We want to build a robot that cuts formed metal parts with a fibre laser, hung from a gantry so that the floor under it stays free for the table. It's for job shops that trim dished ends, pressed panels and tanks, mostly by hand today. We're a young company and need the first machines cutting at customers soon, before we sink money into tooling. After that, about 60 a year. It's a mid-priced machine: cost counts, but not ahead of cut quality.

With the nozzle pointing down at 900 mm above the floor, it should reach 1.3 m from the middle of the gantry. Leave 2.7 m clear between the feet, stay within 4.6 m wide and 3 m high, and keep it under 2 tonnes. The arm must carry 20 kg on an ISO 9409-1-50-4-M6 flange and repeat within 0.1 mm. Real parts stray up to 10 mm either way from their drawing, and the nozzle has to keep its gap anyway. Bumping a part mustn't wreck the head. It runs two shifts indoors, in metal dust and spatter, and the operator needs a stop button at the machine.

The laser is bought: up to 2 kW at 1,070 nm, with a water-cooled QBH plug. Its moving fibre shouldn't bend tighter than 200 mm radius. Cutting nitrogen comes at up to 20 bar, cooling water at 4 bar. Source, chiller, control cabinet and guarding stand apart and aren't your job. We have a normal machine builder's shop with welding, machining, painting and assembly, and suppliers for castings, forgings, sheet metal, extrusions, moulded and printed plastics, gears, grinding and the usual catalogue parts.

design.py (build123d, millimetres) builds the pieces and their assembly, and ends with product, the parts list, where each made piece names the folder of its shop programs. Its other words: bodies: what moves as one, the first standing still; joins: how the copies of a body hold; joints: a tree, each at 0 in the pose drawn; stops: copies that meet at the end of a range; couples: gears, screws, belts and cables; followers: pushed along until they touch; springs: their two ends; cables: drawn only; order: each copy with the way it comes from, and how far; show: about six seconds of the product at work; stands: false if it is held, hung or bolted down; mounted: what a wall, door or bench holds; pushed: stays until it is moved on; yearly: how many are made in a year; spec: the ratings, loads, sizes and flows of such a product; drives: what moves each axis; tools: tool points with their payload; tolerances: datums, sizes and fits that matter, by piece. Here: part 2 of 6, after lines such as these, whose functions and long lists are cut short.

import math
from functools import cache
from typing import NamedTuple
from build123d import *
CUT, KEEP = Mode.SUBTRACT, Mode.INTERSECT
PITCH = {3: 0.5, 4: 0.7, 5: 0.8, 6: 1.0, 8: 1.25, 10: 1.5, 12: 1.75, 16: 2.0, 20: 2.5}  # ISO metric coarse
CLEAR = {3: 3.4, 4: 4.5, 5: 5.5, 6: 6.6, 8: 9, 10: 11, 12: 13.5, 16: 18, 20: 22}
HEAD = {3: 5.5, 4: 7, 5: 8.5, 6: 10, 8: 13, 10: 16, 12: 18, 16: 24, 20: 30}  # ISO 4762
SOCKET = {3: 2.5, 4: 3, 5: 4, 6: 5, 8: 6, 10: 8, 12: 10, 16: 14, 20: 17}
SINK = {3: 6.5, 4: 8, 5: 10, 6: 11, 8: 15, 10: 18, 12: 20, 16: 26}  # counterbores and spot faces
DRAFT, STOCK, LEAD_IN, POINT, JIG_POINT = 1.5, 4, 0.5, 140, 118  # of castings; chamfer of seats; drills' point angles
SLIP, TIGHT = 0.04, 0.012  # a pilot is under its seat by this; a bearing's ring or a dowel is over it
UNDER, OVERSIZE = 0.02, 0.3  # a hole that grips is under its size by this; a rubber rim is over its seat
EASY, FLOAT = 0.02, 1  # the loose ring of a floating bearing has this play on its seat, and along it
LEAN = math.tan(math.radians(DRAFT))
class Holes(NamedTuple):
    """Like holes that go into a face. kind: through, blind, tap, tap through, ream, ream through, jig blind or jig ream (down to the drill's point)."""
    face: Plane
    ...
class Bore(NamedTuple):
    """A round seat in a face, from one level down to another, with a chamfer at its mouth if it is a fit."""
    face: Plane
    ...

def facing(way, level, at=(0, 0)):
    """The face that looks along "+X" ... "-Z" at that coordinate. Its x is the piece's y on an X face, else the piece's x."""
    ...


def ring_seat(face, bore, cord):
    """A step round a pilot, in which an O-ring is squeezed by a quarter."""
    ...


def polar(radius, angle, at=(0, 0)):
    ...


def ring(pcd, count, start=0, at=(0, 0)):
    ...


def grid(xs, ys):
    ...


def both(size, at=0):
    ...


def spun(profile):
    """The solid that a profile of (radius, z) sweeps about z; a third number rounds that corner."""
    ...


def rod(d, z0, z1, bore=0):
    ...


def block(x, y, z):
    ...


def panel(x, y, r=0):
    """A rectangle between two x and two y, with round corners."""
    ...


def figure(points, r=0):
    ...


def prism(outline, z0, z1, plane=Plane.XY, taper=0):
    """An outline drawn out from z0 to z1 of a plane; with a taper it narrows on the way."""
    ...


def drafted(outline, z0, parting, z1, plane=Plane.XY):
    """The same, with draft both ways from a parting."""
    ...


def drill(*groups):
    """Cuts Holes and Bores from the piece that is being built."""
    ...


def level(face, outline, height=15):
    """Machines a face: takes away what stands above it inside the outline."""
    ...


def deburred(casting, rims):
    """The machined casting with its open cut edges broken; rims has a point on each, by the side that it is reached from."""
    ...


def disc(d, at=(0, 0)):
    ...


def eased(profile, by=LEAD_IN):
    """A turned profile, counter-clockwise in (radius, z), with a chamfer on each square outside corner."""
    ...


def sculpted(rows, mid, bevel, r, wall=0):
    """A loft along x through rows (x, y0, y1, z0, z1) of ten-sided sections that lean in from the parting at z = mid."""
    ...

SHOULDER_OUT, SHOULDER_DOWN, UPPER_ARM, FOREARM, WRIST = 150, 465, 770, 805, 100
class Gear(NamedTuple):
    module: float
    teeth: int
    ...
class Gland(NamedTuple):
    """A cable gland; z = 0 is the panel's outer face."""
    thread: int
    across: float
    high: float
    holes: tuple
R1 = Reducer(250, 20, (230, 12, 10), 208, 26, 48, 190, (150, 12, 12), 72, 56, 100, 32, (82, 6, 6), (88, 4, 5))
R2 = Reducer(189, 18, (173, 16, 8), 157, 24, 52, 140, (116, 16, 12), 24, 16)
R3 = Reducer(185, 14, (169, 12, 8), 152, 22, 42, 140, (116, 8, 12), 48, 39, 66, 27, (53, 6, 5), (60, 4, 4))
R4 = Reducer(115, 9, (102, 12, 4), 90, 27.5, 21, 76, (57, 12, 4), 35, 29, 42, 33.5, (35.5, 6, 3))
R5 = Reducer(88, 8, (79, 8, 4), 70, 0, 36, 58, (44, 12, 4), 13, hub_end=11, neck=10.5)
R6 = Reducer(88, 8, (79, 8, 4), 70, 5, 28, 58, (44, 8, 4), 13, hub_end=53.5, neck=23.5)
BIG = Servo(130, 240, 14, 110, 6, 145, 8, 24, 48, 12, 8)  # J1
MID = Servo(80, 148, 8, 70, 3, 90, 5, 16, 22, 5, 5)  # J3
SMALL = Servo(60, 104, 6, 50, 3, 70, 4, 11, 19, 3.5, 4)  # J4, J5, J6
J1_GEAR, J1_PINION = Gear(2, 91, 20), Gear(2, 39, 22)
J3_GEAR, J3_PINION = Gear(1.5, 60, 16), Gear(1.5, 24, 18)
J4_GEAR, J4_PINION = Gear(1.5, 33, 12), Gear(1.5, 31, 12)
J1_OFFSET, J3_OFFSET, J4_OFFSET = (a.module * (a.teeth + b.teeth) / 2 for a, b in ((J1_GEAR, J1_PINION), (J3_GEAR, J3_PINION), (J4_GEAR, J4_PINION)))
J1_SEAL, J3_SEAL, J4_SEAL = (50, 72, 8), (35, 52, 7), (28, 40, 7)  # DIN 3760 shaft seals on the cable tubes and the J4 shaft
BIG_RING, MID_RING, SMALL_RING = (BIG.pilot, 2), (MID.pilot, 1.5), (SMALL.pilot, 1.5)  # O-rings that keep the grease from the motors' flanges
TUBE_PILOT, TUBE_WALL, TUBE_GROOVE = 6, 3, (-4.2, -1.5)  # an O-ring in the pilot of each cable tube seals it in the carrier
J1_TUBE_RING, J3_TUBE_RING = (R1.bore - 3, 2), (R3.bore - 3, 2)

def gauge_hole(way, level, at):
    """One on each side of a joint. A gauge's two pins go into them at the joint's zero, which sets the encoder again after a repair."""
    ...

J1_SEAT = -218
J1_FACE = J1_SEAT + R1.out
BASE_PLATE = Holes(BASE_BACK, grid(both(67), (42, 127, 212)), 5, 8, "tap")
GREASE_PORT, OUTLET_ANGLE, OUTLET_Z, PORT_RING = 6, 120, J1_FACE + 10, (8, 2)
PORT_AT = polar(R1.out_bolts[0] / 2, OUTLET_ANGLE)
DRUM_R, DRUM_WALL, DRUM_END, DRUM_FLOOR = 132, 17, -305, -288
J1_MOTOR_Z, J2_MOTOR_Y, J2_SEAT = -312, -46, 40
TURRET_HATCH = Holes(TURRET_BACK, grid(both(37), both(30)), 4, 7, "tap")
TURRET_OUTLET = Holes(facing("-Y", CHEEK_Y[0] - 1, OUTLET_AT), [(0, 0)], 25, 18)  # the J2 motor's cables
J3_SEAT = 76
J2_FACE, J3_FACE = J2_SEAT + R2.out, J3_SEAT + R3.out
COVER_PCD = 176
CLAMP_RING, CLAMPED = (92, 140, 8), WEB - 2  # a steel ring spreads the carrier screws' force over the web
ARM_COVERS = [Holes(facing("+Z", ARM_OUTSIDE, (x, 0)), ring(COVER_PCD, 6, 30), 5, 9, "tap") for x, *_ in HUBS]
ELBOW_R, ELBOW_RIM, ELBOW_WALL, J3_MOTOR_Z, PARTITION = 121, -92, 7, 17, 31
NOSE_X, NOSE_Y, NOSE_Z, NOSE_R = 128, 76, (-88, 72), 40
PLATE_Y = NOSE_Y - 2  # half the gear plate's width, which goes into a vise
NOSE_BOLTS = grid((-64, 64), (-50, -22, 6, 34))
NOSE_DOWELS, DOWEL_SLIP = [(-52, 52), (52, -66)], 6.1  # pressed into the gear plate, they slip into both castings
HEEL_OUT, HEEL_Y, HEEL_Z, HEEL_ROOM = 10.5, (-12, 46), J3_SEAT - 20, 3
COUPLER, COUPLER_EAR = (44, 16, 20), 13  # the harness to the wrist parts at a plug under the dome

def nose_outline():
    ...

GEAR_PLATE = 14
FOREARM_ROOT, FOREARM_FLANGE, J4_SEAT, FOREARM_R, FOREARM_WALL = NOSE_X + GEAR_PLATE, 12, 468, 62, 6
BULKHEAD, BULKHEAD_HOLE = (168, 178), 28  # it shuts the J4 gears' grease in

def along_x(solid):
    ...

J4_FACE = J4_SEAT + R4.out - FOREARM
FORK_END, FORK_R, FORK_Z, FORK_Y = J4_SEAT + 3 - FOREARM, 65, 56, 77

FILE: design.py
THROAT, PRONG_IN, PRONG_BOSS, BOSS_R, PRONG_FLOOR = -106, 47, 37.5, 47, 54
J5_MOTOR_X, J6_MOTOR_X, BELT_BAY = -150, -225, -266
BAY_R, MOTOR_WINDOW, ACCESS, ACCESS_MOUTH = 47, (68, 64), 68, 74
LINER, PULLEY_Y, PULLEY_WIDTH = (19, 17), 62.5, 13
FORK_WEB, BUSH_D = 12, 38
FORK_BACK = facing("-X", FORK_END)
FORK_SIDES = [facing("+Y", FORK_Y), facing("-Y", -FORK_Y)]
FORK_FLOORS = [side.offset(PRONG_FLOOR - FORK_Y) for side in FORK_SIDES]
FORK_COVER_POINTS = grid((-250, -150, -50), both(51.5)) + [polar(51.5, a) for a in both(45)]
MOTOR_PLATE_POINTS = grid(both(26), both(39))
FORK_J4 = [Bore(FORK_BACK, R4.od + 3, J4_FACE - 2 - FORK_END), Bore(FORK_BACK, R4.carrier, J4_FACE - FORK_END, J4_FACE - 2 - FORK_END, fit=True),
           Bore(FORK_BACK, BUSH_D, J4_FACE + FORK_WEB + 3 - FORK_END, J4_FACE - FORK_END, fit=True)]
FORK_CARRIER = Holes(facing("-X", J4_FACE), R4.points(R4.out_bolts), CLEAR[4], FORK_WEB)
FORK_SEAT = Bore(facing("+X", J4_FACE + FORK_WEB + 3), 66, 3)  # back-faced, for the screws' heads
FORK_RIMS = {"+Y": [(FORK_Z, FORK_Y, 20)], "-Y": [(FORK_Z, -FORK_Y, 20)], "-X": [(FORK_END, FORK_R, 0)]}  # cut edges that are broken
FORK_GAUGES = [gauge_hole("-Z", -FORK_R, (J4_FACE + 2, 0)), gauge_hole("-Z", -FORK_Z, (0, 60))]
FORK_J5 = [[Bore(floor, R5.body, PRONG_FLOOR - PRONG_BOSS + 1, fit=True), Holes(floor, R5.points(R5.bolts), 4, 9, "tap"),
            Holes(floor, [(x + dx, z) for dx, z in MOTOR_PLATE_POINTS], 4, PRONG_FLOOR - PRONG_IN + 2, "tap through"), Holes(side, FORK_COVER_POINTS, 3, 7, "tap")]
           for floor, side, x in zip(FORK_FLOORS, FORK_SIDES, (J5_MOTOR_X, J6_MOTOR_X))]


def bay_outline(r, end, corner):
    """Round at the wrist's centre, square at the back."""
    with BuildSketch() as bay:
        Circle(r)
        add(panel((end, 0), both(r)))
        fillet(bay.vertices().group_by(Axis.X)[0], corner)
    return bay.sketch


@cache
def fork_blank():
    with BuildPart() as gap:
        add(prism(panel((THROAT - 60 * LEAN, 90), both(PRONG_IN + 60 * LEAN), 6), 60, 0, taper=DRAFT))
        mirror(about=Plane.XY)
        for side in (-1, 1):  # the bosses round J5
            lean = figure([(side * y, z) for y, z in ((PRONG_BOSS + 60 * LEAN, -60), (PRONG_BOSS, 0), (PRONG_BOSS + 60 * LEAN, 60), (60, 60), (60, -60))][::-side])
            add(prism(disc(2 * BOSS_R), -60, 60, Plane.XZ) & prism(lean, -60, 60, Plane.YZ), mode=CUT)
    with BuildPart() as fork:
        add(prism(figure([(-318, -58), (-272, -81), (70, -81), (70, 81), (-272, 81), (-318, 58)]), 0, 60, taper=DRAFT))
        mirror(about=Plane.XY)
        add(prism(bay_outline(FORK_Z, -330, 1), -90, 90, Plane.XZ), mode=KEEP)
        add(along_x(spun([(0, -330), (FORK_R - 2, -330), (FORK_R + 12, -300), (97, -262), (97, 80), (0, 80)])), mode=KEEP)
        add(along_x(spun([(0, FORK_END - 8), (FORK_R, FORK_END - 8), (FORK_R, J4_FACE + 6), (FORK_Z - 4, J4_FACE + 50), (0, J4_FACE + 50)]))
            & drafted(panel((FORK_END - 5, 0), both(100)), -80, 0, 80))
        add(gap.part, mode=CUT)
    return fork.part


@cache
def fork_room():  # the motors' room and their windows
    with BuildPart() as room:
        add(sculpted([(J4_FACE + 14, -42, 42, -42, 42), (J4_FACE + 50, -PRONG_IN, PRONG_IN, -48, 48)], 0, (5, 3), 2))
        add(sculpted([(x, -PRONG_IN, PRONG_IN, -48, 48) for x in (J4_FACE + 50, THROAT - 9)], 0, (5, 3), 2))
        add(along_x(spun([(0, THROAT - 12), (ACCESS / 2, THROAT - 12), (ACCESS / 2, THROAT - 2), (ACCESS_MOUTH / 2, THROAT + 1), (0, THROAT + 1)])))  # with a lead-in for its plug
        for x in (J5_MOTOR_X, J6_MOTOR_X):
            add(prism(panel(both(MOTOR_WINDOW[0] / 2, x), both(MOTOR_WINDOW[1] / 2), 6), -60, 60, Plane.XZ))
    return room.part


def machined_fork():
    with BuildPart() as fork:
        add(fork_blank())
        add(fork_room(), mode=CUT)
        level(FORK_BACK, disc(2 * FORK_R + 4))
        for side, floor in zip(FORK_SIDES, FORK_FLOORS):
            level(side, panel((-300, 80), both(70)))
            level(floor, bay_outline(BAY_R, BELT_BAY, 9), 30)
        drill(*FORK_J4, FORK_SEAT, FORK_CARRIER, *FORK_J5[0], *FORK_J5[1], *FORK_GAUGES)
    return fork.part


def make_wrist_fork():
    return deburred(machined_fork(), FORK_RIMS)


# ---------------------------------------------------------------- standard and bought parts
BUTTON_HEAD = {3: (5.7, 1.65, 2), 4: (7.6, 2.2, 2.5), 5: (9.5, 2.75, 3), 6: (10.5, 3.3, 4)}  # ISO 7380: across, high, key
CLINCH_HOLE = 5.4  # for a self-clinching nut M4
KEYWAYS = {3: (1.8, 1.4), 4: (2.5, 1.8), 5: (3, 2.3), 8: (4, 3.3)}  # DIN 6885: depth in the shaft, and in the hub
# Each hub of the wrist has a key, and an end screw that draws it against a shoulder
END_D, END_KEY, END_KEY_AT, END_TAP, END_GAP = 10, (3, 8), 5.5, (4, 10), 0.5  # the shaft; its key, and how far in; the screw's hole; the hub stands over
FLAT, HUB_WELL = 1, 8  # depths: the flat under a set screw, the well for the hub of a reducer's input


def hexagon(across, z0, z1):
    with BuildSketch() as outline:
        RegularPolygon(across / 2, 6, major_radius=False)
    return prism(outline.sketch, z0, z1)


@cache
def make_screw(standard, d, length):
    tip = [(0, -length), (d / 2 - 0.6 * PITCH[d], -length), (d / 2, 0.6 * PITCH[d] - length), (d / 2, 0)]
    with BuildPart() as screw:
        if standard == "ISO4762":
            add(spun([*tip, (HEAD[d] / 2, 0), (HEAD[d] / 2, 0.9 * d), (HEAD[d] / 2 - 0.1 * d, d), (0, d)]))
            add(hexagon(SOCKET[d], 0.45 * d, d), mode=CUT)
        elif standard == "ISO7380":
            across, high, key = BUTTON_HEAD[d]
            add(spun([*tip, (across / 2, 0), (across / 2, 0.15 * high), (0.42 * across, 0.55 * high), (0.26 * across, high), (0, high)]))
            add(hexagon(key, 0.4 * high, high), mode=CUT)
        elif standard == "ISO4017":
            add([spun([*tip, (0, 0)]), hexagon(1.5 * d, 0, 0.625 * d)])
        else:
            cone = [(0, -length), (d / 10, -length), (d / 2, 0.4 * d - length), (d / 2, 0)]
            add(spun([*(cone if standard == "ISO4027" else tip), (0, 0)]))
            add(hexagon(d / 2, -0.6 * d, 0), mode=CUT)
    return screw.part


@cache
def make_nut(d, across, high):
    with BuildPart() as nut:
        add(hexagon(across, 0, high))
        add(spun(eased([(d / 2, 0), (0.6 * across, 0), (0.6 * across, high), (d / 2, high)], 0.1)), mode=KEEP)
    return nut.part


def make_clinch_nut():
    return spun([(2, -0.9), (CLINCH_HOLE / 2, -0.9), (CLINCH_HOLE / 2, 0), (3.95, 0), (3.95, 2), (2, 2)])


@cache
def make_ring(bore, d, high):
    """Washers, spacers, studs, magnets, glasses and pads."""
    return rod(d, 0, high, bore)


@cache
def make_dowel(d, length):
    """ISO 8734, m6."""
    return spun(eased([(0, 0), ((d + TIGHT) / 2, 0), ((d + TIGHT) / 2, length), (0, length)]))


@cache
def make_race(bore, d, width, inner):
    middle = (bore + d) / 2
    return rod(middle - 1.6, 0, width, bore) if inner else rod(d, 0, width, middle - 1.5)


@cache
def make_o_ring(bore, cord):
    with BuildPart() as o_ring:
        Torus((bore + cord) / 2, cord / 2)
    return o_ring.part


def make_shaft_seal(bore, d, width):
    r, big = bore / 2, (d + OVERSIZE) / 2
    return spun([(big, 0), (big, width), (big - 2, width), (big - 2, 2), (r + 3.5, 2), (r + 3, width - 1), (r - 0.3, width - 2), (r + 1.5, 0)])


def make_sealing_cap(d, high):
    """A cup with a rubber rim."""
    r = (d + OVERSIZE) / 2
    return spun([(0, high - 1), (r - 1, high - 1), (r - 1, 0), (r, 0), (r, high), (0, high)])


@cache
def make_grommet(bore, hole, wall):
    r, lip = hole / 2, hole / 2 + 1
    return spun([(bore / 2, -2), (lip, -2), (lip, 0), (r, 0), (r, wall), (lip, wall), (lip, wall + 2), (bore / 2, wall + 2)])


def make_grease_nipple():
    """DIN 71412 A, M6."""
    with BuildPart() as nipple:
        add([spun([(0, -5.5), (3, -5.5), (3, 0), (2.2, 3), (2.2, 6), (3.25, 8), (2.2, 10.5), (0, 10.5)]), hexagon(7, 0, 3)])
    return nipple.part


def key_length(motor):
    return math.ceil(motor.reach - motor.collar - 4)


def feather_key(shaft, width, length, middle):
    """DIN 6885 A, in its seat on the +x side of a shaft along z."""
    floor = shaft / 2 - KEYWAYS[width][0]
    with BuildSketch() as outline:
        with Locations((0, middle)):
            SlotOverall(length, width, rotation=90)
    return prism(outline.sketch, floor, floor + min(width, 7), Plane.YZ)


def keyway(shaft, width, ends):
    return block((0, shaft / 2 + KEYWAYS[width][1]), both(width / 2), ends)


def make_key(motor):
    return feather_key(motor.shaft, motor.key, key_length(motor), (motor.collar + motor.reach) / 2)


def make_end_key():
    """z = 0 is the shaft's end, and z looks out of it."""
    return feather_key(END_D, *END_KEY, -END_KEY_AT)


def motor_split(motor):
    return -0.64 * motor.length


@cache
def make_motor_stator(motor):
    half, split = motor.side / 2, motor_split(motor)
    with BuildPart() as case:
        add(prism(panel(both(half), both(half), 0.1 * motor.side), -motor.flange, 0))
        with BuildSketch(Plane.XY.offset(-motor.flange)):
            RectangleRounded(0.96 * motor.side, 0.96 * motor.side, 0.2 * motor.side)
            with Locations(*motor.points()):
                Circle(HEAD[motor.screw] / 2 + 1.5, mode=CUT)
            with Locations(*ring(motor.pcd + 2.2 * HEAD[motor.screw], 4, 45)):
                Circle(1.5 * HEAD[motor.screw], mode=CUT)
        extrude(amount=split + motor.flange)
        add(rod(motor.pilot - SLIP, 0, motor.spigot))
        add(spun([(0, split), (0.29 * motor.side + 0.5, split), (0.29 * motor.side + 0.5, -motor.flange - 4), (motor.shaft / 2 + 3.2, -motor.flange - 4),
                  (motor.shaft / 2 + 3.2, motor.spigot), (0, motor.spigot)]), mode=CUT)
        drill(Holes(Plane.XY, motor.points(), CLEAR[motor.screw], motor.flange))
    return case.part


def motor_plug(motor):
    """Where the cable meets the motor. The wrist's motors have an angled plug on their end, which lies under a cover."""
    return (6, 0, -motor.length - 6) if motor == SMALL else (0.5 * motor.side, 0, -0.84 * motor.length)


POWER_AT, POWER_THREAD, POWER_PLUG = (110, 0, -72), (23, 1), (28, 110)  # the power connector of the two big motors


def make_motor_socket():
    """An elbow on the stator's side that looks to the rear."""
    (x, _, mouth), side, r = POWER_AT, 0.48 * BIG.side, POWER_THREAD[0] / 2
    with BuildPart() as socket:
        with Locations((0, 0, mouth + 26)):
            add([prism(panel(both(28), both(28), 8), side, side + 12, Plane.YZ, 10), along_x(rod(32, side, x))])
        with Locations(POWER_AT):
            add(spun([(0, -10), (r, -10), (r, 0), (18, 0), (18, 52, 14), (0, 52)]))
    return socket.part


def make_power_plug():
    (d, length), r = POWER_PLUG, POWER_THREAD[0] / 2
    return spun([(0, -length), (9, -length), (d / 2 - 2, 14 - length), (d / 2, 15 - length), (d / 2, 36 - length), (d / 2 - 1.5, 37 - length),
                 (d / 2 - 1.5, -25), (d / 2, -24), (d / 2, 0), (r, 0), (r, -11), (0, -11)])


@cache
def make_motor_cap(motor):
    """Brake and encoder under their cap, with the keyed socket."""
    split, (x, _, z), side = motor_split(motor), motor_plug(motor), motor.side
    with BuildPart() as cap:
        add(spun([(0, -motor.length), (0.33 * side, -motor.length), (0.37 * side, 0.03 * side - motor.length), (0.38 * side, 0.8 * -motor.length),
                  (0.43 * side, 0.78 * -motor.length), (0.43 * side, split), (0, split)]))
        if motor == SMALL:
            add(prism(panel((x - 20, x), both(8), 2), -motor.length, z - 4.5))
        else:
            add(prism(panel(both(0.16 * side), both(0.13 * side, z), 0.04 * side), 0, x, Plane.YZ))
        add(rod(motor.shaft + 0.4, 0.1 * side - motor.length, split), mode=CUT)
    return cap.part


@cache
def make_motor_rotor(motor):
    split, r = motor_split(motor), motor.shaft / 2
    collar = motor.collar or motor.spigot
    with BuildPart() as rotor:
        add(spun([(0, 0.1 * motor.side + 1 - motor.length), (r, 0.1 * motor.side + 1 - motor.length), (r, split + 3), (0.29 * motor.side, split + 3),
                  (0.29 * motor.side, -motor.flange - 7),
                  (r + 3, -motor.flange - 7), (r + 3, collar), (r, collar), (r, motor.reach - LEAD_IN), (r - LEAD_IN, motor.reach), (0, motor.reach)]))
        if motor.key:
            add([make_key(motor), rod(motor.key, motor.reach - 2.5 * motor.key, motor.reach)], mode=CUT)
        else:
            add(block((r - FLAT, r), both(r), (collar + 2, motor.reach)), mode=CUT)
    return rotor.part


def reducer_well(unit):
    """Where the carrier ends inside the case."""
    return 0.25 * unit.out


@cache
def make_reducer_case(unit):
    r, top = (unit.body - SLIP) / 2, unit.out - (5 if unit.od > 150 else 3)
    low = [(unit.shaft / 2 + 0.5, -unit.pilot), (r, -unit.pilot), (r, 0)] if unit.pilot else [(unit.shaft / 2 + 0.5, 0)]
    if unit.hub:
        low[:1] = [(unit.shaft / 2 + 0.5, HUB_WELL - unit.pilot), (unit.hub / 2 + 0.5, HUB_WELL - unit.pilot), (unit.hub / 2 + 0.5, -unit.pilot)]
    with BuildPart() as case:
        add(spun(eased([*low, (unit.od / 2, 0), (unit.od / 2, unit.flange), (r, unit.flange), (r, top), (unit.carrier / 2 + 0.4, top),
                        (unit.carrier / 2 + 0.4, reducer_well(unit)), (unit.shaft / 2 + 0.5, reducer_well(unit))], 0.6)))
        if unit.od > 150:
            add(rod(unit.body, -8, -4, unit.body - 5), mode=CUT)  # O-ring groove
        if unit == R1:  # the grease's way past the cycloid discs
            pcd, well = unit.out_bolts[0], reducer_well(unit)
            add(rod(pcd + 10, well - 4, well, pcd - 10), mode=CUT)
            drill(Holes(facing("+Z", well), ring(pcd, 3), 8, well + unit.pilot))
        size = unit.bolts[2]
        drill(Holes(facing("-Z", 0), unit.points(unit.bolts), CLEAR[size], unit.flange, sink=(0, 0) if unit.pilot else (HEAD[size] + 0.5, size)))
    return case.part


def tapped(face_z, points, d, depth):
    """Tapped holes of a bought part: from a level, along z."""
    return [{"male": False, "d": d, "pitch": PITCH[d], "from": [*p, face_z], "to": [*p, face_z + depth]} for p in points]


def carrier_threads(unit):
    return [t for c in (unit.out_bolts, unit.tube_bolts) if c for t in tapped(unit.out, unit.points(c), c[2], -2.2 * c[2])]


def input_threads(unit):
    if unit.neck:
        return tapped(-unit.hub_end, [(0, 0)], *END_TAP)
    return tapped(-unit.hub_end, unit.points(unit.in_bolts), unit.in_bolts[2], 2 * unit.in_bolts[2]) if unit.in_bolts else []


def thread_holes(threads):
    return [Pos(*t["from"][:2]) * rod(t["d"], *sorted((t["from"][2], t["to"][2]))) for t in threads]


@cache
def make_reducer_output(unit):
    r, pilot, low = unit.shaft / 2 + 0.5, (unit.carrier - SLIP) / 2, reducer_well(unit) + 0.3
    mouth = [(unit.bore / 2 + LEAD_IN, unit.out), (unit.bore / 2, unit.out - 1)] if unit.tube_bolts else [(unit.bore / 2, unit.out)]
    inside = [(r, unit.out), (r, low)] if unit == R4 else [*mouth, (unit.bore / 2, unit.out - TUBE_PILOT), (r, unit.out - TUBE_PILOT), (r, low)]
    with BuildPart() as carrier:
        add(spun([(pilot, low), (pilot, unit.out - LEAD_IN), (pilot - LEAD_IN, unit.out), *inside]))
        add(thread_holes(carrier_threads(unit)), mode=CUT)
        if unit == R1:
            drill(Holes(facing("+Z", unit.out), [PORT_AT], GREASE_PORT, unit.out))
    return carrier.part


@cache
def make_reducer_input(unit):
    top = unit.out + 1 if unit == R4 else unit.out - 7
    with BuildPart() as shaft:
        add(rod(unit.shaft, unit.neck - unit.hub_end, top, unit.bore))
        if unit.hub:
            add(rod(unit.hub, -unit.hub_end, HUB_WELL - unit.pilot - 0.4, unit.bore))
        else:
            add(rod(END_D, -unit.hub_end, unit.neck - unit.hub_end))
            add(feather_key(END_D, *END_KEY, END_KEY_AT - unit.hub_end), mode=CUT)
        add(thread_holes(input_threads(unit)), mode=CUT)
    return shaft.part


# ---------------------------------------------------------------- gears, shafts and tubes
BACKLASH, PRESSURE_ANGLE = 0.1, 20
END_WASHER = {BIG.key: (30, 3), MID.key: (20, 2), SMALL.key: (15, 1.5)}


def flank(module, teeth, radii):
    """Half a tooth's angle at each radius, by the involute."""
    pitch = module * teeth / 2
    base = pitch * math.cos(math.radians(PRESSURE_ANGLE))
    involute = lambda r: math.tan(a := math.acos(min(base / r, 1))) - a
    return [math.degrees((math.pi * module / 2 - BACKLASH) / (2 * pitch) + involute(pitch) - involute(r)) for r in radii]


def tooth_gaps(gear, z0, z1):
    root, tip = gear.tip / 2 - 2.25 * gear.module, gear.tip / 2 + 0.2
    base = max(gear.module * gear.teeth / 2 * math.cos(math.radians(PRESSURE_ANGLE)), root + 0.3)
    radii = [root, base, (base + tip) / 2, tip]
    halves, step = flank(gear.module, gear.teeth, radii), 360 / gear.teeth
    a, b = [polar(r, h) for r, h in zip(radii, halves)], [polar(r, step - h) for r, h in zip(radii, halves)]
    with BuildSketch() as gap:
        with BuildLine():
            Polyline(a[1], a[0], b[0], b[1])
            ThreePointArc(*b[1:])
            Line(b[3], a[3])
            ThreePointArc(*a[:0:-1])
        make_face()
    one = prism(gap.sketch, z0, z1)
    return [Rot(0, 0, k * step) * one for k in range(gear.teeth)]


def keyway_to(motor):
    return motor.shaft / 2 + KEYWAYS[motor.key][1]


def centre_gear_profile(gear, unit, web):
    """z = 0 seats on the reducer's input; a rim centres it there."""
    rim, hub = gear.tip / 2 - 6 * gear.module, unit.hub / 2
    return eased([(unit.bore / 2 + 1, -web), (rim, -web), (rim, -gear.width), (gear.tip / 2, -gear.width), (gear.tip / 2, 0), (hub + 5, 0), (hub + 5, 3),
                  (hub, 3), (hub, 0), (unit.bore / 2 + 1, 0)])


def pinion_profile(gear, motor, top):
    """In the motor's coordinates: it seats on the shaft's collar, and the end washer lies in its top."""
    r, hub, well = motor.shaft / 2, gear.tip / 2 - 2.25 * gear.module - 0.5, END_WASHER[motor.key][0] / 2 + 0.5
    hub = min(hub, r + 10)
    return eased([(r, motor.collar), (hub, motor.collar), (hub, top - gear.width), (gear.tip / 2, top - gear.width), (gear.tip / 2, top), (well, top),
                  (well, motor.reach + 0.5), (r, motor.reach + 0.5)])


J1_WEB, J3_WEB = 12, 9
J1_PINION_TOP, J3_PINION_TOP = J1_SEAT - R1.hub_end - J1_MOTOR_Z, J3_SEAT - R3.hub_end - J3_MOTOR_Z + 1
J1_GEAR_PROFILE, J3_GEAR_PROFILE = centre_gear_profile(J1_GEAR, R1, J1_WEB), centre_gear_profile(J3_GEAR, R3, J3_WEB)
J1_PINION_PROFILE, J3_PINION_PROFILE = pinion_profile(J1_PINION, BIG, J1_PINION_TOP), pinion_profile(J3_PINION, MID, J3_PINION_TOP)
J1_GEAR_HOLES, J3_GEAR_HOLES = (Holes(facing("-Z", -web), u.points(u.in_bolts), CLEAR[u.in_bolts[2]], web) for u, web in ((R1, J1_WEB), (R3, J3_WEB)))
SHAFT_D, SHAFT_BORE, SHAFT_ENDS = 25, 21, (NOSE_X + 6, J4_SEAT - R4.hub_end)  # the hollow J4 shaft
SHAFT_SEAT = (SHAFT_D - UNDER) / 2
J4_TEETH = (FOREARM_ROOT + 2, FOREARM_ROOT + 2 + J4_GEAR.width)
HUB_LONG, GEAR_END = 11, J4_TEETH[1] + 8
J4_GEAR_PROFILE = eased([(SHAFT_SEAT, FOREARM_ROOT), (14.5, FOREARM_ROOT), (14.5, J4_TEETH[0]), (J4_GEAR.tip / 2, J4_TEETH[0]), (J4_GEAR.tip / 2, J4_TEETH[1]),
                         (18, J4_TEETH[1]), (18, GEAR_END), (SHAFT_SEAT, GEAR_END)])
JOURNAL_R, SHAFT_R, SHOULDERS = (SHAFT_D + TIGHT) / 2, (J4_SEAL[0] - 0.1) / 2, (GEAR_END, SHAFT_ENDS[1] - HUB_LONG)  # gear and hub are pressed up to them
SEAL_TRACK = BULKHEAD[0] - 2, BULKHEAD[1] + 2  # hardened and plunge-ground: the lip runs on it at up to 7.8 m/s
J4_SHAFT_PROFILE = eased([(SHAFT_BORE / 2, SHAFT_ENDS[0]), (JOURNAL_R, SHAFT_ENDS[0]), (JOURNAL_R, SHOULDERS[0]), (SHAFT_R, SHOULDERS[0]),
                          (SHAFT_R, SHOULDERS[1]), (JOURNAL_R, SHOULDERS[1]), (JOURNAL_R, SHAFT_ENDS[1]), (SHAFT_BORE / 2, SHAFT_ENDS[1])])
J4_PINION_TEETH = tuple(x - NOSE_X for x in J4_TEETH)
J4_PINION_PROFILE = pinion_profile(J4_PINION, SMALL, J4_PINION_TEETH[1])
SHAFT_HUB_PROFILE = eased([(SHAFT_SEAT, -HUB_LONG), (24, -HUB_LONG), (24, 3), (R4.hub / 2, 3), (R4.hub / 2, 0), (SHAFT_SEAT, 0)])
SHAFT_HUB_HOLES = Holes(facing("-Z", -HUB_LONG), R4.points(R4.in_bolts), CLEAR[3], HUB_LONG)
LINER_ENDS, MOUTH_GRIP = (NOSE_X - 10, J4_SEAT + R4.out + FORK_WEB + 10), 6
BUSH_R = (BUSH_D + 0.08) / 2  # pressed in
LINER_BUSH_PROFILE = eased([(LINER[0] / 2 + 0.05, 2 - FORK_WEB), (BUSH_R, 2 - FORK_WEB), (BUSH_R, 0), (21.5, 0), (21.5, 3), (LINER[0] / 2 + 0.05, 3)])
TUBE_FLANGE = 5


def tube_profile(unit, d, length, o_ring):
    """z = 0 seats on the reducer's carrier."""
    pilot, groove, flange, (low, high) = unit.bore / 2, o_ring[0] / 2, unit.tube_bolts[0] / 2 + 6, TUBE_GROOVE
    return eased([(d / 2 - TUBE_WALL, -length), (d / 2, -length), (d / 2, -TUBE_PILOT), (pilot, -TUBE_PILOT), (pilot, low), (groove, low), (groove, high),
                  (pilot, high), (pilot, 0), (flange, 0), (flange, TUBE_FLANGE), (d / 2 - TUBE_WALL, TUBE_FLANGE)], 0.8)


J1_TUBE_LONG, J3_TUBE_LONG = J1_FACE - DRUM_END, J3_FACE - J3_MOTOR_Z - 1
J1_TUBE_PROFILE, J3_TUBE_PROFILE = tube_profile(R1, J1_SEAL[0], J1_TUBE_LONG, J1_TUBE_RING), tube_profile(R3, J3_SEAL[0], J3_TUBE_LONG, J3_TUBE_RING)
J1_TUBE_HOLES, J3_TUBE_HOLES = (Holes(facing("+Z", TUBE_FLANGE), u.points(u.tube_bolts), CLEAR[u.tube_bolts[2]], TUBE_FLANGE) for u in (R1, R3))


def turned(profile, *holes):
    with BuildPart() as piece:
        add(spun(profile))
        drill(*holes)
    return piece.part


def toothed(profile, gear, teeth, *holes, motor=None):
    with BuildPart() as wheel:
        add(spun(profile))
        add(tooth_gaps(gear, *teeth), mode=CUT)
        if motor:
            add(keyway(motor.shaft, motor.key, (0, motor.reach + 1)), mode=CUT)
        drill(*holes)
    return wheel.part


def make_j1_centre_gear():
    return toothed(J1_GEAR_PROFILE, J1_GEAR, (-J1_GEAR.width, 0), J1_GEAR_HOLES)


def make_j3_centre_gear():
    return toothed(J3_GEAR_PROFILE, J3_GEAR, (-J3_GEAR.width, 0), J3_GEAR_HOLES)


def make_j1_pinion():
    return toothed(J1_PINION_PROFILE, J1_PINION, (J1_PINION_TOP - J1_PINION.width, J1_PINION_TOP), motor=BIG)


def make_j3_pinion():
    return toothed(J3_PINION_PROFILE, J3_PINION, (J3_PINION_TOP - J3_PINION.width, J3_PINION_TOP), motor=MID)


def make_j4_gear():
    return toothed(J4_GEAR_PROFILE, J4_GEAR, J4_TEETH)

def make_j4_pinion():
    return toothed(J4_PINION_PROFILE, J4_PINION, J4_PINION_TEETH, motor=SMALL)


J2_INPUT_END = J2_FACE - J2_MOTOR_Y - 8


def make_j2_input_gear():
    """Comes with the reducer, bored for the motor's shaft; in the motor's coordinates."""
    with BuildPart() as gear:
        add(spun([(BIG.shaft / 2, BIG.collar), (20, BIG.collar), (20, BIG.reach + 8), (R2.shaft / 2, BIG.reach + 12), (R2.shaft / 2, J2_INPUT_END), (7, J2_INPUT_END),
                  (7, J2_INPUT_END - 9), (4.5, J2_INPUT_END - 9), (4.5, BIG.reach + 1), (BIG.shaft / 2, BIG.reach + 1)]))
        add(keyway(BIG.shaft, BIG.key, (0, BIG.reach + 1)), mode=CUT)
    return gear.part


def make_j1_cable_tube():
    return turned(J1_TUBE_PROFILE, J1_TUBE_HOLES)


def make_j3_cable_tube():
    return turned(J3_TUBE_PROFILE, J3_TUBE_HOLES)


def make_tube_mouth(d):
    """A bell mouth that is pushed into the end of a cable tube, at z = 0."""
    grip, throat = d / 2 - TUBE_WALL + 0.03, d / 2 - TUBE_WALL - 1.5
    return spun([(throat + 1, -8), (grip, -8), (grip, 0), (d / 2 - 0.5, 0), (d / 2 - 0.5, 4, 0.8), (throat, 4, 3), (throat, -4)])


def make_j4_shaft():
    return spun(J4_SHAFT_PROFILE)


def make_j4_shaft_hub():
    return turned(SHAFT_HUB_PROFILE, SHAFT_HUB_HOLES)


def make_liner_bush():
    return turned(LINER_BUSH_PROFILE)


def make_cable_liner():
    return rod(LINER[0], *LINER_ENDS, LINER[1])


def make_liner_mouth():
    """A bell mouth that is pushed over the tube's end at z = 0."""
    grip, throat, lip = LINER[0] / 2 - 0.03, LINER[1] / 2 - 0.1, LINER[0] / 2 + 3.5
    return spun([(grip, -MOUTH_GRIP), (lip - 2, -MOUTH_GRIP), (lip, 0), (lip, 4, 0.8), (throat, 4, 3.5), (throat, 0), (grip, 0)])


# the gear plate between elbow and forearm (z along the forearm from the nose, y along the elbow's axis)
J4_BEARING = (25, 37, 7)
PLATE_FRONT, PLATE_BACK = facing("+Z", GEAR_PLATE), facing("-Z", 0)
GUIDE_POINTS = [(-25, -2), (25, -2)]
RELIEF_DEPTH = HEEL_OUT + 0.5
GEAR_PLATE_BORES = [Bore(PLATE_FRONT, J4_BEARING[1] + EASY, J4_BEARING[2] + FLOAT, fit=True), Bore(PLATE_FRONT, J4_BEARING[1] - 4, GEAR_PLATE, J4_BEARING[2] + FLOAT),
                    Bore(PLATE_FRONT, SMALL.pilot, GEAR_PLATE, at=(0, -J4_OFFSET), fit=True)]
GEAR_PLATE_HOLES = [Holes(PLATE_FRONT, NOSE_BOLTS, CLEAR[8], GEAR_PLATE), Holes(PLATE_FRONT, NOSE_DOWELS, 6 - UNDER, GEAR_PLATE, "ream through"),
                    Holes(PLATE_FRONT, SMALL.points((0, -J4_OFFSET)), 4, GEAR_PLATE, "tap through"), Holes(PLATE_FRONT, GUIDE_POINTS, 4, GEAR_PLATE, "tap through")]
M4_RING, J4_GREASE_AT = ring_seat(facing("-Z", 0, (0, -J4_OFFSET)), *SMALL_RING), (40, -8)
J4_GREASE = [Holes(facing(way, side * PLATE_Y, (J4_GREASE_AT[1], GEAR_PLATE / 2)), [(0, 0)], 6, 8, "tap") for way, side in (("-X", -1), ("+X", 1))]  # in, out
J4_GREASE_WAYS = [Holes(PLATE_FRONT, [(x, J4_GREASE_AT[1]) for x in both(J4_GREASE_AT[0])], 6, 10),
                  *[Holes(port.face, [(0, 0)], 5, PLATE_Y - J4_GREASE_AT[0] - 1, "blind") for port in J4_GREASE]]


def plate(outline, thick, *cuts):
    with BuildPart() as piece:
        add(prism(outline, 0, thick))
        drill(*cuts)
    return piece.part


def through(points, d, thick):
    return Holes(facing("+Z", thick), points, d, thick)


def heel_relief():
    return panel((HEEL_Y[0] - HEEL_ROOM, HEEL_Y[1] + HEEL_ROOM), (HEEL_Z - HEEL_ROOM, NOSE_Z[1] + 8), 6.5)


def make_gear_plate():
    with BuildPart() as piece:
        add(prism(nose_outline(), 0, GEAR_PLATE))
        add(prism(heel_relief(), 0, RELIEF_DEPTH), mode=CUT)
        drill(*GEAR_PLATE_BORES, *GEAR_PLATE_HOLES, M4_RING, *J4_GREASE_WAYS, *J4_GREASE)
    return piece.part


RING_STUD = Holes(facing("+Z", CLAMP_RING[2]), [(-R3.out_bolts[0] / 2, 0)], 6, CLAMP_RING[2], "tap through")  # for the harness's clamp in the elbow


def clamp_ring(unit, *more):
    bore, d, thick = CLAMP_RING
    return plate(disc(d), thick, through([(0, 0)], bore, thick), through(unit.points(unit.out_bolts), CLEAR[12], thick), *more)


def make_j2_clamp_ring():
    return clamp_ring(R2)


def make_j3_clamp_ring():
    return clamp_ring(R3, RING_STUD)


def make_liner_guide():
    return plate(panel(both(31), both(13), 5), 3, through(GUIDE_POINTS, CLEAR[4], 3), through([(0, 0)], LINER[0] + 0.4, 3))


# ---------------------------------------------------------------- covers and plates of the arm
# The flat covers, the dome and the forearm's flanges are closed with liquid gasket
COVER_T, CONNECTOR_T = 3, 5
# Each lead has its own hole (x, y, diameter) in the insert of a gland, which seals and grips it
HATCH_GLAND = Gland(40, 46, 32, ((0, -6.5, 10), (9, -3.8, 6), (0, 6.5, 9), (-9, -3.8, 6), (-9, 3.8, 6), (9, 3.8, 6)))  # two of J1, then J3 to J6
SHOULDER_GLAND = Gland(32, 36, 28, ((0, 5.5, 9), (0, -5.5, 6), (-6.6, -0.8, 6), (6.6, -0.8, 6)))  # J3 to J6
OUTLET_HOLES, OUTLET_WALL, OUTLET_PLUG = ((3.8, 0, 10), (-5.8, 0, 6)), 14, TURRET_OUTLET.d + 2  # J2; its hole squeezes the grommet onto the leads
GLAND_PITCH, GLAND_NECK, GLAND_NUT = 1.5, 9, 5
SOCKET_POINTS, SOCKET_D, SOCKET_HIGH = [(-33, 76), (33, 76), (0, 116)], 36, 22  # on the connector plate, for J1, J2 and the rest
PLUG_GRIP, PLUG_OUTLET = 10, (48, 0, 28)  # of the angled plugs on them
BOARD_AT, BACKUP_BOARD, BOARD_T, SPACER = (0, 170), (90, 60), 1.6, 6
BACKUP_POINTS, BACKUP_PLUGS = grid(both(40), both(25)), [(38, y) for y in (-11, 0, 11)]
HOLDERS, HOLDER_PEGS = [(12, y) for y in both(10)], [(-2.75, -6), (-49.25, 6)]  # of two AA cells
CONNECTOR_TAPS = Holes(facing("+Z", CONNECTOR_T), [(x + BOARD_AT[0], y + BOARD_AT[1]) for x, y in BACKUP_POINTS], 3, CONNECTOR_T, "tap through")
PLATE_EARTH, LUG_T = Holes(facing("-Z", 0), [(-42, -130)], 4, CONNECTOR_T, "tap through"), 1.2


def make_earth_lug():
    """Ring terminal M4 with its own toothed washer; the wire comes in along x."""
    with BuildPart() as lug:
        add([rod(8.5, 0, LUG_T), block((0, 9), both(2), (0, LUG_T)), Pos(0, 0, 2.2) * along_x(rod(4.2, 7, 15))])
        drill(through([(0, 0)], 4.3, LUG_T))
    return lug.part


def make_connector_plate():
    return plate(panel(both(75), (34, 220), 5), CONNECTOR_T, through(BASE_PLATE.points, CLEAR[5], CONNECTOR_T),
                 through(SOCKET_POINTS, SOCKET_D + 0.5, CONNECTOR_T), CONNECTOR_TAPS, PLATE_EARTH)


def make_panel_socket(key):
    """Keyed circular socket; z = 0 is the panel's inner face."""
    with BuildPart() as socket:
        add(spun([(0, -24), (15, -24), (15, -4), (22, -4), (22, 0), (SOCKET_D / 2, 0), (SOCKET_D / 2, SOCKET_HIGH), (14, SOCKET_HIGH), (14, 8), (0, 8)]))
        add(block((12, 15), both(key / 2), (8, SOCKET_HIGH)))
    return socket.part


def make_supply_plug():
    """z = 0 is the socket's mouth; the cable leaves along x."""
    (out, _, high), r = PLUG_OUTLET, SOCKET_D / 2
    with BuildPart() as angled:
        add(spun([(0, -12), (11, -12), (11, 0), (r, 0), (r, -PLUG_GRIP), (21, -PLUG_GRIP), (21, 8), (17, 10), (17, high + 17, 12), (0, high + 17)]))
        add(Pos(0, 0, high) * along_x(spun([(0, 0), (13, 0), (13, out - 16), (14.5, out - 15), (14.5, out - 3), (11, out), (0, out)])))
    return angled.part


def make_wrist_coupler():
    """A keyed plug in its socket; the origin is under its middle, and the cables run along x."""
    long, wide, high = COUPLER
    with BuildPart() as coupler:
        add(prism(panel((-long / 2, 6), both(wide / 2), 2), 0, high))
        add(prism(panel((0, long / 2), both(wide / 2 - 1.5), 2), 1.5, high - 1.5))
        add(prism(panel(both(5), (0, COUPLER_EAR + 5), 3), 0, 2))
        drill(through([(0, COUPLER_EAR)], CLEAR[4], 2))
    return coupler.part


def make_backup_board():
    return plate(panel(both(BACKUP_BOARD[0] / 2), both(BACKUP_BOARD[1] / 2)), BOARD_T, through(BACKUP_POINTS, 3.2, BOARD_T),
                 through([(x + dx, y + dy) for x, y in HOLDERS for dx, dy in HOLDER_PEGS], 2.65, BOARD_T))


def make_hatch_plate():
    return plate(panel(both(43), both(46), 5), COVER_T, through(TURRET_HATCH.points, CLEAR[4], COVER_T), through([(0, 0)], HATCH_GLAND.thread + 0.4, COVER_T))


def make_elbow_hub_cover():
    return plate(disc(COVER_PCD + 14), COVER_T, through(ARM_COVERS[0].points, CLEAR[5], COVER_T))


def make_shoulder_cover():
    return plate(disc(COVER_PCD + 14), COVER_T, through(ARM_COVERS[0].points, CLEAR[5], COVER_T), through([(0, 0)], SHOULDER_GLAND.thread + 0.4, COVER_T))


def make_gland(gland):
    r, cap = gland.thread / 2, gland.across / 2 - 0.5
    with BuildPart() as body:
        add(spun([(r - 3, -GLAND_NECK), (r, -GLAND_NECK), (r, gland.high - 18), (cap, gland.high - 18), (cap, gland.high, 5), (0, gland.high),
                  (0, gland.high - 18), (r - 3, gland.high - 18)]))
        add([hexagon(gland.across, *z) - rod(2 * r - 2, *z) for z in ((0, 5), (gland.high - 18, gland.high - 7))])
        drill(*[through([(x, y)], d, gland.high) for x, y, d in gland.holes])
    return body.part


def make_outlet_grommet():
    return worked(make_grommet(0, OUTLET_PLUG, OUTLET_WALL), *[Holes(facing("-Z", -2), [(x, y)], d, OUTLET_WALL + 4) for x, y, d in OUTLET_HOLES])


WRIST_COVER_T, MOTOR_PLATE_T = 5, 4
GASKET_T, GASKET_ROOM, COVER_RIM, COVER_LAND = 3, 2, 2, 6  # the cover bears on its rim and on a land at each screw
MOTOR_PLATE_TAPS = Holes(facing("+Z", MOTOR_PLATE_T), SMALL.points(), 4, MOTOR_PLATE_T, "tap through")


def cover_room(inset=0):
    with BuildSketch() as room:
        add(bay_outline(FORK_Z - COVER_RIM - inset, BELT_BAY - 7 + COVER_RIM + inset, 12))
        with Locations(*FORK_COVER_POINTS):
            Circle(COVER_LAND / 2 + inset, mode=CUT)
    return room.sketch


def make_cover_gasket():
    with BuildSketch() as outline:
        add(cover_room(0.2))
        fillet([v for v in outline.vertices() if min(math.dist((v.X, v.Y), p) for p in FORK_COVER_POINTS) < COVER_LAND], 1)
        add(bay_outline(BAY_R - 4, BELT_BAY + 4, 9), mode=CUT)
    return prism(outline.sketch, 0, GASKET_T)


def make_wrist_cover():
    with BuildPart() as cover:
        add(prism(bay_outline(FORK_Z, BELT_BAY - 7, 14), 0, WRIST_COVER_T))
        fillet(cover.edges().group_by(Axis.Z)[-1], WRIST_COVER_T - 1.5)
        add(prism(cover_room(), 0, GASKET_ROOM), mode=CUT)
        drill(Holes(facing("+Z", WRIST_COVER_T), FORK_COVER_POINTS, 4, WRIST_COVER_T, sink=(7, 2)))
    return cover.part


def make_motor_plate():
    """Its slots tighten the belt."""
    with BuildSketch() as outline:
        RectangleRounded(76, 90, 8)
        Circle(SMALL.pilot / 2 + 0.1, mode=CUT)
        with Locations(*MOTOR_PLATE_POINTS):
            SlotCenterToCenter(8, CLEAR[4], mode=CUT)
    return plate(outline.sketch, MOTOR_PLATE_T, MOTOR_PLATE_TAPS)


# ---------------------------------------------------------------- wrist (origin at its centre, x toward the flange, y along J5): inside
BELT_PITCH, PULLEY_TEETH, BELT_WIDTH = 5, 24, 9  # HTD 5M
PULLEY_R = PULLEY_TEETH * BELT_PITCH / (2 * math.pi)
MITRE, MITRE_FRONT, MITRE_BACK = Gear(1.25, 20, 5), 10, 25  # from the cones' apex to a gear's front, and to the bearing behind it
MITRE_SHIM, SHOULDER_D = 1, 12.5  # a shim that is picked in steps of 0.05 sets each gear's mounting distance
PULLEY_SEAT = PRONG_FLOOR + SMALL.reach + END_GAP  # of the end washers, in a well of each pulley
WRIST_R, WRIST_Y, WRIST_NECK, CHAMBER = 44, 35, 50, 54
J5_FACE, J6_SEAT = PRONG_FLOOR + R5.flange - R5.out, WRIST - 8 - R6.out
TRUNNION_SEAT, TRUNNION_FLANGE, TRUNNION_END, TRUNNION_PCD = 27, 6, 53, 61
CROSS_BEARING, PRONG_BEARING, J6_BEARING = (10, 19, 5), (30, 42, 7), (10, 30, 9)
WRIST_TOP, WRIST_UNDER, WRIST_FRONT = facing("+Y", WRIST_Y), facing("-Y", -WRIST_Y), facing("+X", J6_SEAT)
WRIST_J5 = [Bore(WRIST_TOP, R5.body + 2, WRIST_Y - J5_FACE - 2), Bore(WRIST_TOP, R5.carrier, WRIST_Y - J5_FACE, WRIST_Y - J5_FACE - 2, fit=True)]
WRIST_CARRIER = Holes(facing("-Y", 16), R5.points(R5.out_bolts), CLEAR[4], J5_FACE - 16, sink=(SINK[4], 4.5))
WRIST_TRUNNION = [Bore(WRIST_UNDER, R5.body + 1, WRIST_Y - TRUNNION_SEAT), Bore(WRIST_UNDER, CHAMBER, WRIST_Y + 16, WRIST_Y - TRUNNION_SEAT, fit=True),
                  Holes(facing("-Y", -TRUNNION_SEAT), ring(TRUNNION_PCD, 6, 30), 3, 7, "tap")]
WRIST_J6 = [Bore(WRIST_FRONT, R6.body, R6.pilot + 1, fit=True), Bore(WRIST_FRONT, J6_BEARING[1] + EASY, J6_SEAT - 20, R6.pilot + 1, fit=True),
            Holes(WRIST_FRONT, R6.points(R6.bolts), 4, 9, "tap")]
WRIST_GREASE = [Holes(facing(way, side * WRIST_R, (0, -8)), [(0, 0)], 6, WRIST_R - CHAMBER / 2 + 1, "tap through") for way, side in (("+Z", 1), ("-Z", -1))]  # in, out
WRIST_GAUGE = gauge_hole("-Z", -WRIST_R, (0, 20))
CROSS_SEAT, PRONG_JOURNAL, PRONG_SEAT = (CROSS_BEARING[1] - TIGHT) / 2, (PRONG_BEARING[0] - EASY) / 2, (PRONG_BEARING[1] - TIGHT) / 2
TRUNNION_PILOT, CAP_PILOT, PRONG_SHOULDER = (CHAMBER - SLIP) / 2, (R5.body - SLIP) / 2, TRUNNION_END - PRONG_BEARING[2] - FLOAT
TRUNNION_PROFILE = eased([(CROSS_SEAT, TRUNNION_SEAT - 2), (TRUNNION_PILOT, TRUNNION_SEAT - 2), (TRUNNION_PILOT, TRUNNION_SEAT), (34.5, TRUNNION_SEAT),
                          (34.5, TRUNNION_SEAT + TRUNNION_FLANGE),
                          (17, TRUNNION_SEAT + TRUNNION_FLANGE), (17, PRONG_SHOULDER), (PRONG_JOURNAL, PRONG_SHOULDER),
                          (PRONG_JOURNAL, TRUNNION_END),
                          (CROSS_SEAT, TRUNNION_END), (CROSS_SEAT, TRUNNION_END - CROSS_BEARING[2]), (8, TRUNNION_END - CROSS_BEARING[2]),
                          (8, MITRE_BACK + CROSS_BEARING[2]),
                          (CROSS_SEAT, MITRE_BACK + CROSS_BEARING[2])], 0.4)
TRUNNION_HOLES = Holes(facing("+Z", TRUNNION_SEAT + TRUNNION_FLANGE), ring(TRUNNION_PCD, 6, 30), CLEAR[3], TRUNNION_FLANGE, sink=(6, 3))
CAP_IN, CAP_OUT = TRUNNION_END - PRONG_BEARING[2] - 2, PRONG_FLOOR + R5.flange
BEARING_CAP_PROFILE = eased([(PRONG_SEAT, CAP_IN), (CAP_PILOT, CAP_IN), (CAP_PILOT, PRONG_FLOOR), (R5.od / 2, PRONG_FLOOR), (R5.od / 2, CAP_OUT),
                             (16, CAP_OUT), (16, TRUNNION_END + FLOAT), (19, TRUNNION_END + FLOAT), (19, TRUNNION_END), (PRONG_SEAT, TRUNNION_END)])
BEARING_CAP_HOLES = Holes(facing("+Z", CAP_OUT), R5.points(R5.bolts), CLEAR[4], R5.flange, sink=(HEAD[4] + 0.5, 4))
CROSS_SHAFT_ENDS, CROSS_SPACER = (MITRE_FRONT + END_GAP, PULLEY_SEAT - END_GAP), TRUNNION_END - MITRE_BACK - 2 * CROSS_BEARING[2]
CROSS_R = (END_D - UNDER) / 2  # the bearings are bonded on
CROSS_SHAFT_PROFILE = eased([(0, CROSS_SHAFT_ENDS[0]), (CROSS_R, CROSS_SHAFT_ENDS[0]), (CROSS_R, TRUNNION_END), (SHOULDER_D / 2, TRUNNION_END),
                             (SHOULDER_D / 2, PULLEY_Y), (CROSS_R, PULLEY_Y), (CROSS_R, CROSS_SHAFT_ENDS[1]), (0, CROSS_SHAFT_ENDS[1])])
CROSS_SHAFT_TAPS = [Holes(facing(way, z), [(0, 0)], *END_TAP, "tap") for way, z in zip(("-Z", "+Z"), CROSS_SHAFT_ENDS)]
FLANGE_D, FLANGE_PILOT, FLANGE_RECESS, FLANGE_PCD, FLANGE_T = 63, 31.5, 6, 50, 8  # ISO 9409-1-50-4-M6
FLANGE_FACE, FLANGE_GAUGE = facing("+Z", 0), gauge_hole("-X", -FLANGE_D / 2, (0, -FLANGE_T / 2))
TOOL_FLANGE_PROFILE = eased([(10, -FLANGE_T), (R6.carrier / 2, -FLANGE_T), (R6.carrier / 2, -FLANGE_T - 2), (FLANGE_D / 2, -FLANGE_T - 2), (FLANGE_D / 2, 0),
                             (FLANGE_PILOT / 2, 0), (FLANGE_PILOT / 2, -FLANGE_RECESS), (10, -FLANGE_RECESS)])
TOOL_FLANGE_HOLES = [Holes(FLANGE_FACE, R6.points(R6.out_bolts), CLEAR[4], FLANGE_T, sink=(HEAD[4] + 0.5, 4.5)),
                     Holes(FLANGE_FACE, ring(FLANGE_PCD, 4, 45), 6, FLANGE_T, "tap through"),
                     Holes(FLANGE_FACE, [(0, FLANGE_PCD / 2)], 6, FLANGE_T, "ream through")]


def wrist_outline():
    with BuildSketch() as outline:
        Circle(WRIST_R)
        add(panel((0, WRIST_NECK), both(WRIST_R)))
    return outline.sketch


def make_wrist_body():
    with BuildPart() as body:
        add(prism(wrist_outline(), -WRIST_Y, WRIST_Y, Plane.XZ))
        add(along_x(rod(2 * WRIST_R - 0.4, WRIST_NECK, J6_SEAT)))
        drill(*WRIST_J5, *WRIST_TRUNNION, WRIST_CARRIER, *WRIST_J6, *WRIST_GREASE, WRIST_GAUGE)
    return body.part


def make_trunnion():
    return turned(TRUNNION_PROFILE, TRUNNION_HOLES)


def make_bearing_cap():
    return turned(BEARING_CAP_PROFILE, BEARING_CAP_HOLES)


def make_cross_shaft():
    with BuildPart() as shaft:
        add(spun(CROSS_SHAFT_PROFILE))
        add([end.face.location * make_end_key() for end in CROSS_SHAFT_TAPS], mode=CUT)
        drill(*CROSS_SHAFT_TAPS)
    return shaft.part


def make_tool_flange():
    return turned(TOOL_FLANGE_PROFILE, *TOOL_FLANGE_HOLES, FLANGE_GAUGE)


def radial_thread(r0, r1, z, d=4):
    return [{"male": False, "d": d, "pitch": PITCH[d], "from": [r1, 0, z], "to": [r0, 0, z]}]


def make_mitre_gear():
    """The cones' apex is the origin."""
    m, cone = MITRE.module, MITRE.module * MITRE.teeth / math.sqrt(2)
    at = lambda along, up: ((along + up * along / cone) / math.sqrt(2), (along - up * along / cone) / math.sqrt(2))  # radius, z
    heights, toe = (-1.25 * m, -0.4 * m, 0.4 * m, 1.1 * m), cone - MITRE.width
    halves = [h * math.sqrt(2) for h in flank(m, MITRE.teeth * math.sqrt(2), [cone + h for h in heights])]
    with BuildPart() as gap:
        for along in (toe - 1, cone + 1):
            edge = [(*polar(at(along, h)[0], a), at(along, h)[1]) for h, a in zip(heights + heights[::-1], halves + [360 / MITRE.teeth - a for a in halves[::-1]])]
            plane = Plane(edge[0], z_dir=(*polar(1, 180 / MITRE.teeth), 1))
            with BuildSketch(plane):
                Polygon(*[tuple(plane.to_local_coords(Vector(p)))[:2] for p in edge], align=None)
        loft(ruled=True)
    with BuildPart() as gear:
        back, seat = at(cone, -2.4 * m), MITRE_BACK - MITRE_SHIM
        add(spun([(END_D / 2, MITRE_FRONT), (toe * math.sqrt(2) - MITRE_FRONT, MITRE_FRONT), at(toe, m), at(cone, m), back, (10, back[1]), (10, seat), (END_D / 2, seat)]))
        with PolarLocations(0, MITRE.teeth):
            add(gap.part, mode=CUT)
        add(keyway(END_D, END_KEY[0], (0, MITRE_BACK)), mode=CUT)
    return gear.part


def make_pulley(bore, key, on_motor):
    """The motor's has flanges, and a hub that reaches down to the shaft's collar."""
    tip, hub = PULLEY_R - 0.57, PRONG_FLOOR + SMALL.collar - PULLEY_Y
    with BuildPart() as pulley:
        with BuildSketch():
            Circle(tip)
            with PolarLocations(tip - 0.55, PULLEY_TEETH):
                Circle(1.7, mode=CUT)
        extrude(amount=PULLEY_WIDTH)
        if on_motor:
            add([rod(42, 0, 1.2), rod(42, PULLEY_WIDTH - 1.2, PULLEY_WIDTH), rod(24, hub, 0)])
        add([rod(bore, hub, PULLEY_WIDTH), keyway(bore, key, (hub, PULLEY_WIDTH)), rod(END_WASHER[SMALL.key][0] + 1, PULLEY_SEAT - PULLEY_Y, PULLEY_WIDTH)], mode=CUT)
    return pulley.part


def make_belt(centres):
    """From a pulley at the origin to one on x."""
    land, runs = PULLEY_R - 0.57, round(centres / BELT_PITCH)
    teeth = [(k * BELT_PITCH, side * (land - 0.5)) for k in range(runs + 1) for side in (-1, 1)]
    teeth += [polar(land - 0.5, 90 + side * k * 360 / PULLEY_TEETH, (centres * (side < 0), 0)) for k in range(1, PULLEY_TEETH // 2) for side in (-1, 1)]
    with BuildPart() as belt:
        with BuildSketch(Plane.XY.offset((PULLEY_WIDTH - BELT_WIDTH) / 2)):
            with Locations((centres / 2, 0)):
                SlotCenterToCenter(centres, 2 * land + 3.5)
                SlotCenterToCenter(centres, 2 * land, mode=CUT)
            with Locations(*teeth):
                Circle(1.45)
        extrude(amount=BELT_WIDTH)
    return belt.part


# ---------------------------------------------------------------- height slide (origin on the tool flange, x outward, z up along the beam)
ADAPTER_T, SLIDE_Y, SLIDE_INSIDE, SLIDE_FLOOR, SLIDE_FRONT, SLIDE_Z, SLIDE_TOP = 16, 27, 21, 24, 71, (-112, 45), 112
ADAPTER_Z, SCREW_X, LEAD = (-70, 44), 54, 4
RAIL, RAIL_HOLES, BLOCK_Z, BLOCK, BLOCK_HOLES = (15, 10, (-90, 30)), (-70, -30, 10), -25, (32, 16, 58.8), 12.5  # miniature rail 15, long carriage
SLIDE_COVER_T, WIPER_T, WIPER_SET, WIPER_WIDE = 1.5, 3, 2.5, 5  # a felt frame round the cover's window wipes the back of the head's seat
CARRIAGE_Y, CARRIAGE_Z, CARRIAGE_FRONT = 19.5, (-45, 15), SLIDE_FRONT + SLIDE_COVER_T + WIPER_SET
NUT_D, NUT_LONG, NUT_FLANGE, NUT_POINTS = 22, 20, 8, [polar(15, a) for a in (60, 120, 240, 300)]
SCREW_BEARING, SEAT_POINTS = (8, 22, 7), grid(both(15), (-25, 7))
SLIDE_DOWELS, SEAT_DOWELS, DOWEL_PLAY = [(0, -55), (0, 37)], [(-3, -40), (15, -2)], 0.05
BLOCK_X = SLIDE_FLOOR + BLOCK[1]
SLIDE_POINTS = grid(both(14.5), (-62, 36))
ADAPTER_FRONT, ADAPTER_BACK = facing("+X", ADAPTER_T), facing("-X", 0)
ADAPTER_HOLES = [Holes(ADAPTER_FRONT, ring(FLANGE_PCD, 4, 45), CLEAR[6], ADAPTER_T, sink=(SINK[6], 7)), Holes(ADAPTER_FRONT, SLIDE_POINTS, 5, ADAPTER_T, "tap through"),
                 Holes(ADAPTER_FRONT, [(0, FLANGE_PCD / 2)], DOWEL_SLIP, ADAPTER_T, "ream through"), Holes(ADAPTER_FRONT, SLIDE_DOWELS, 5 - UNDER, 10, "ream")]
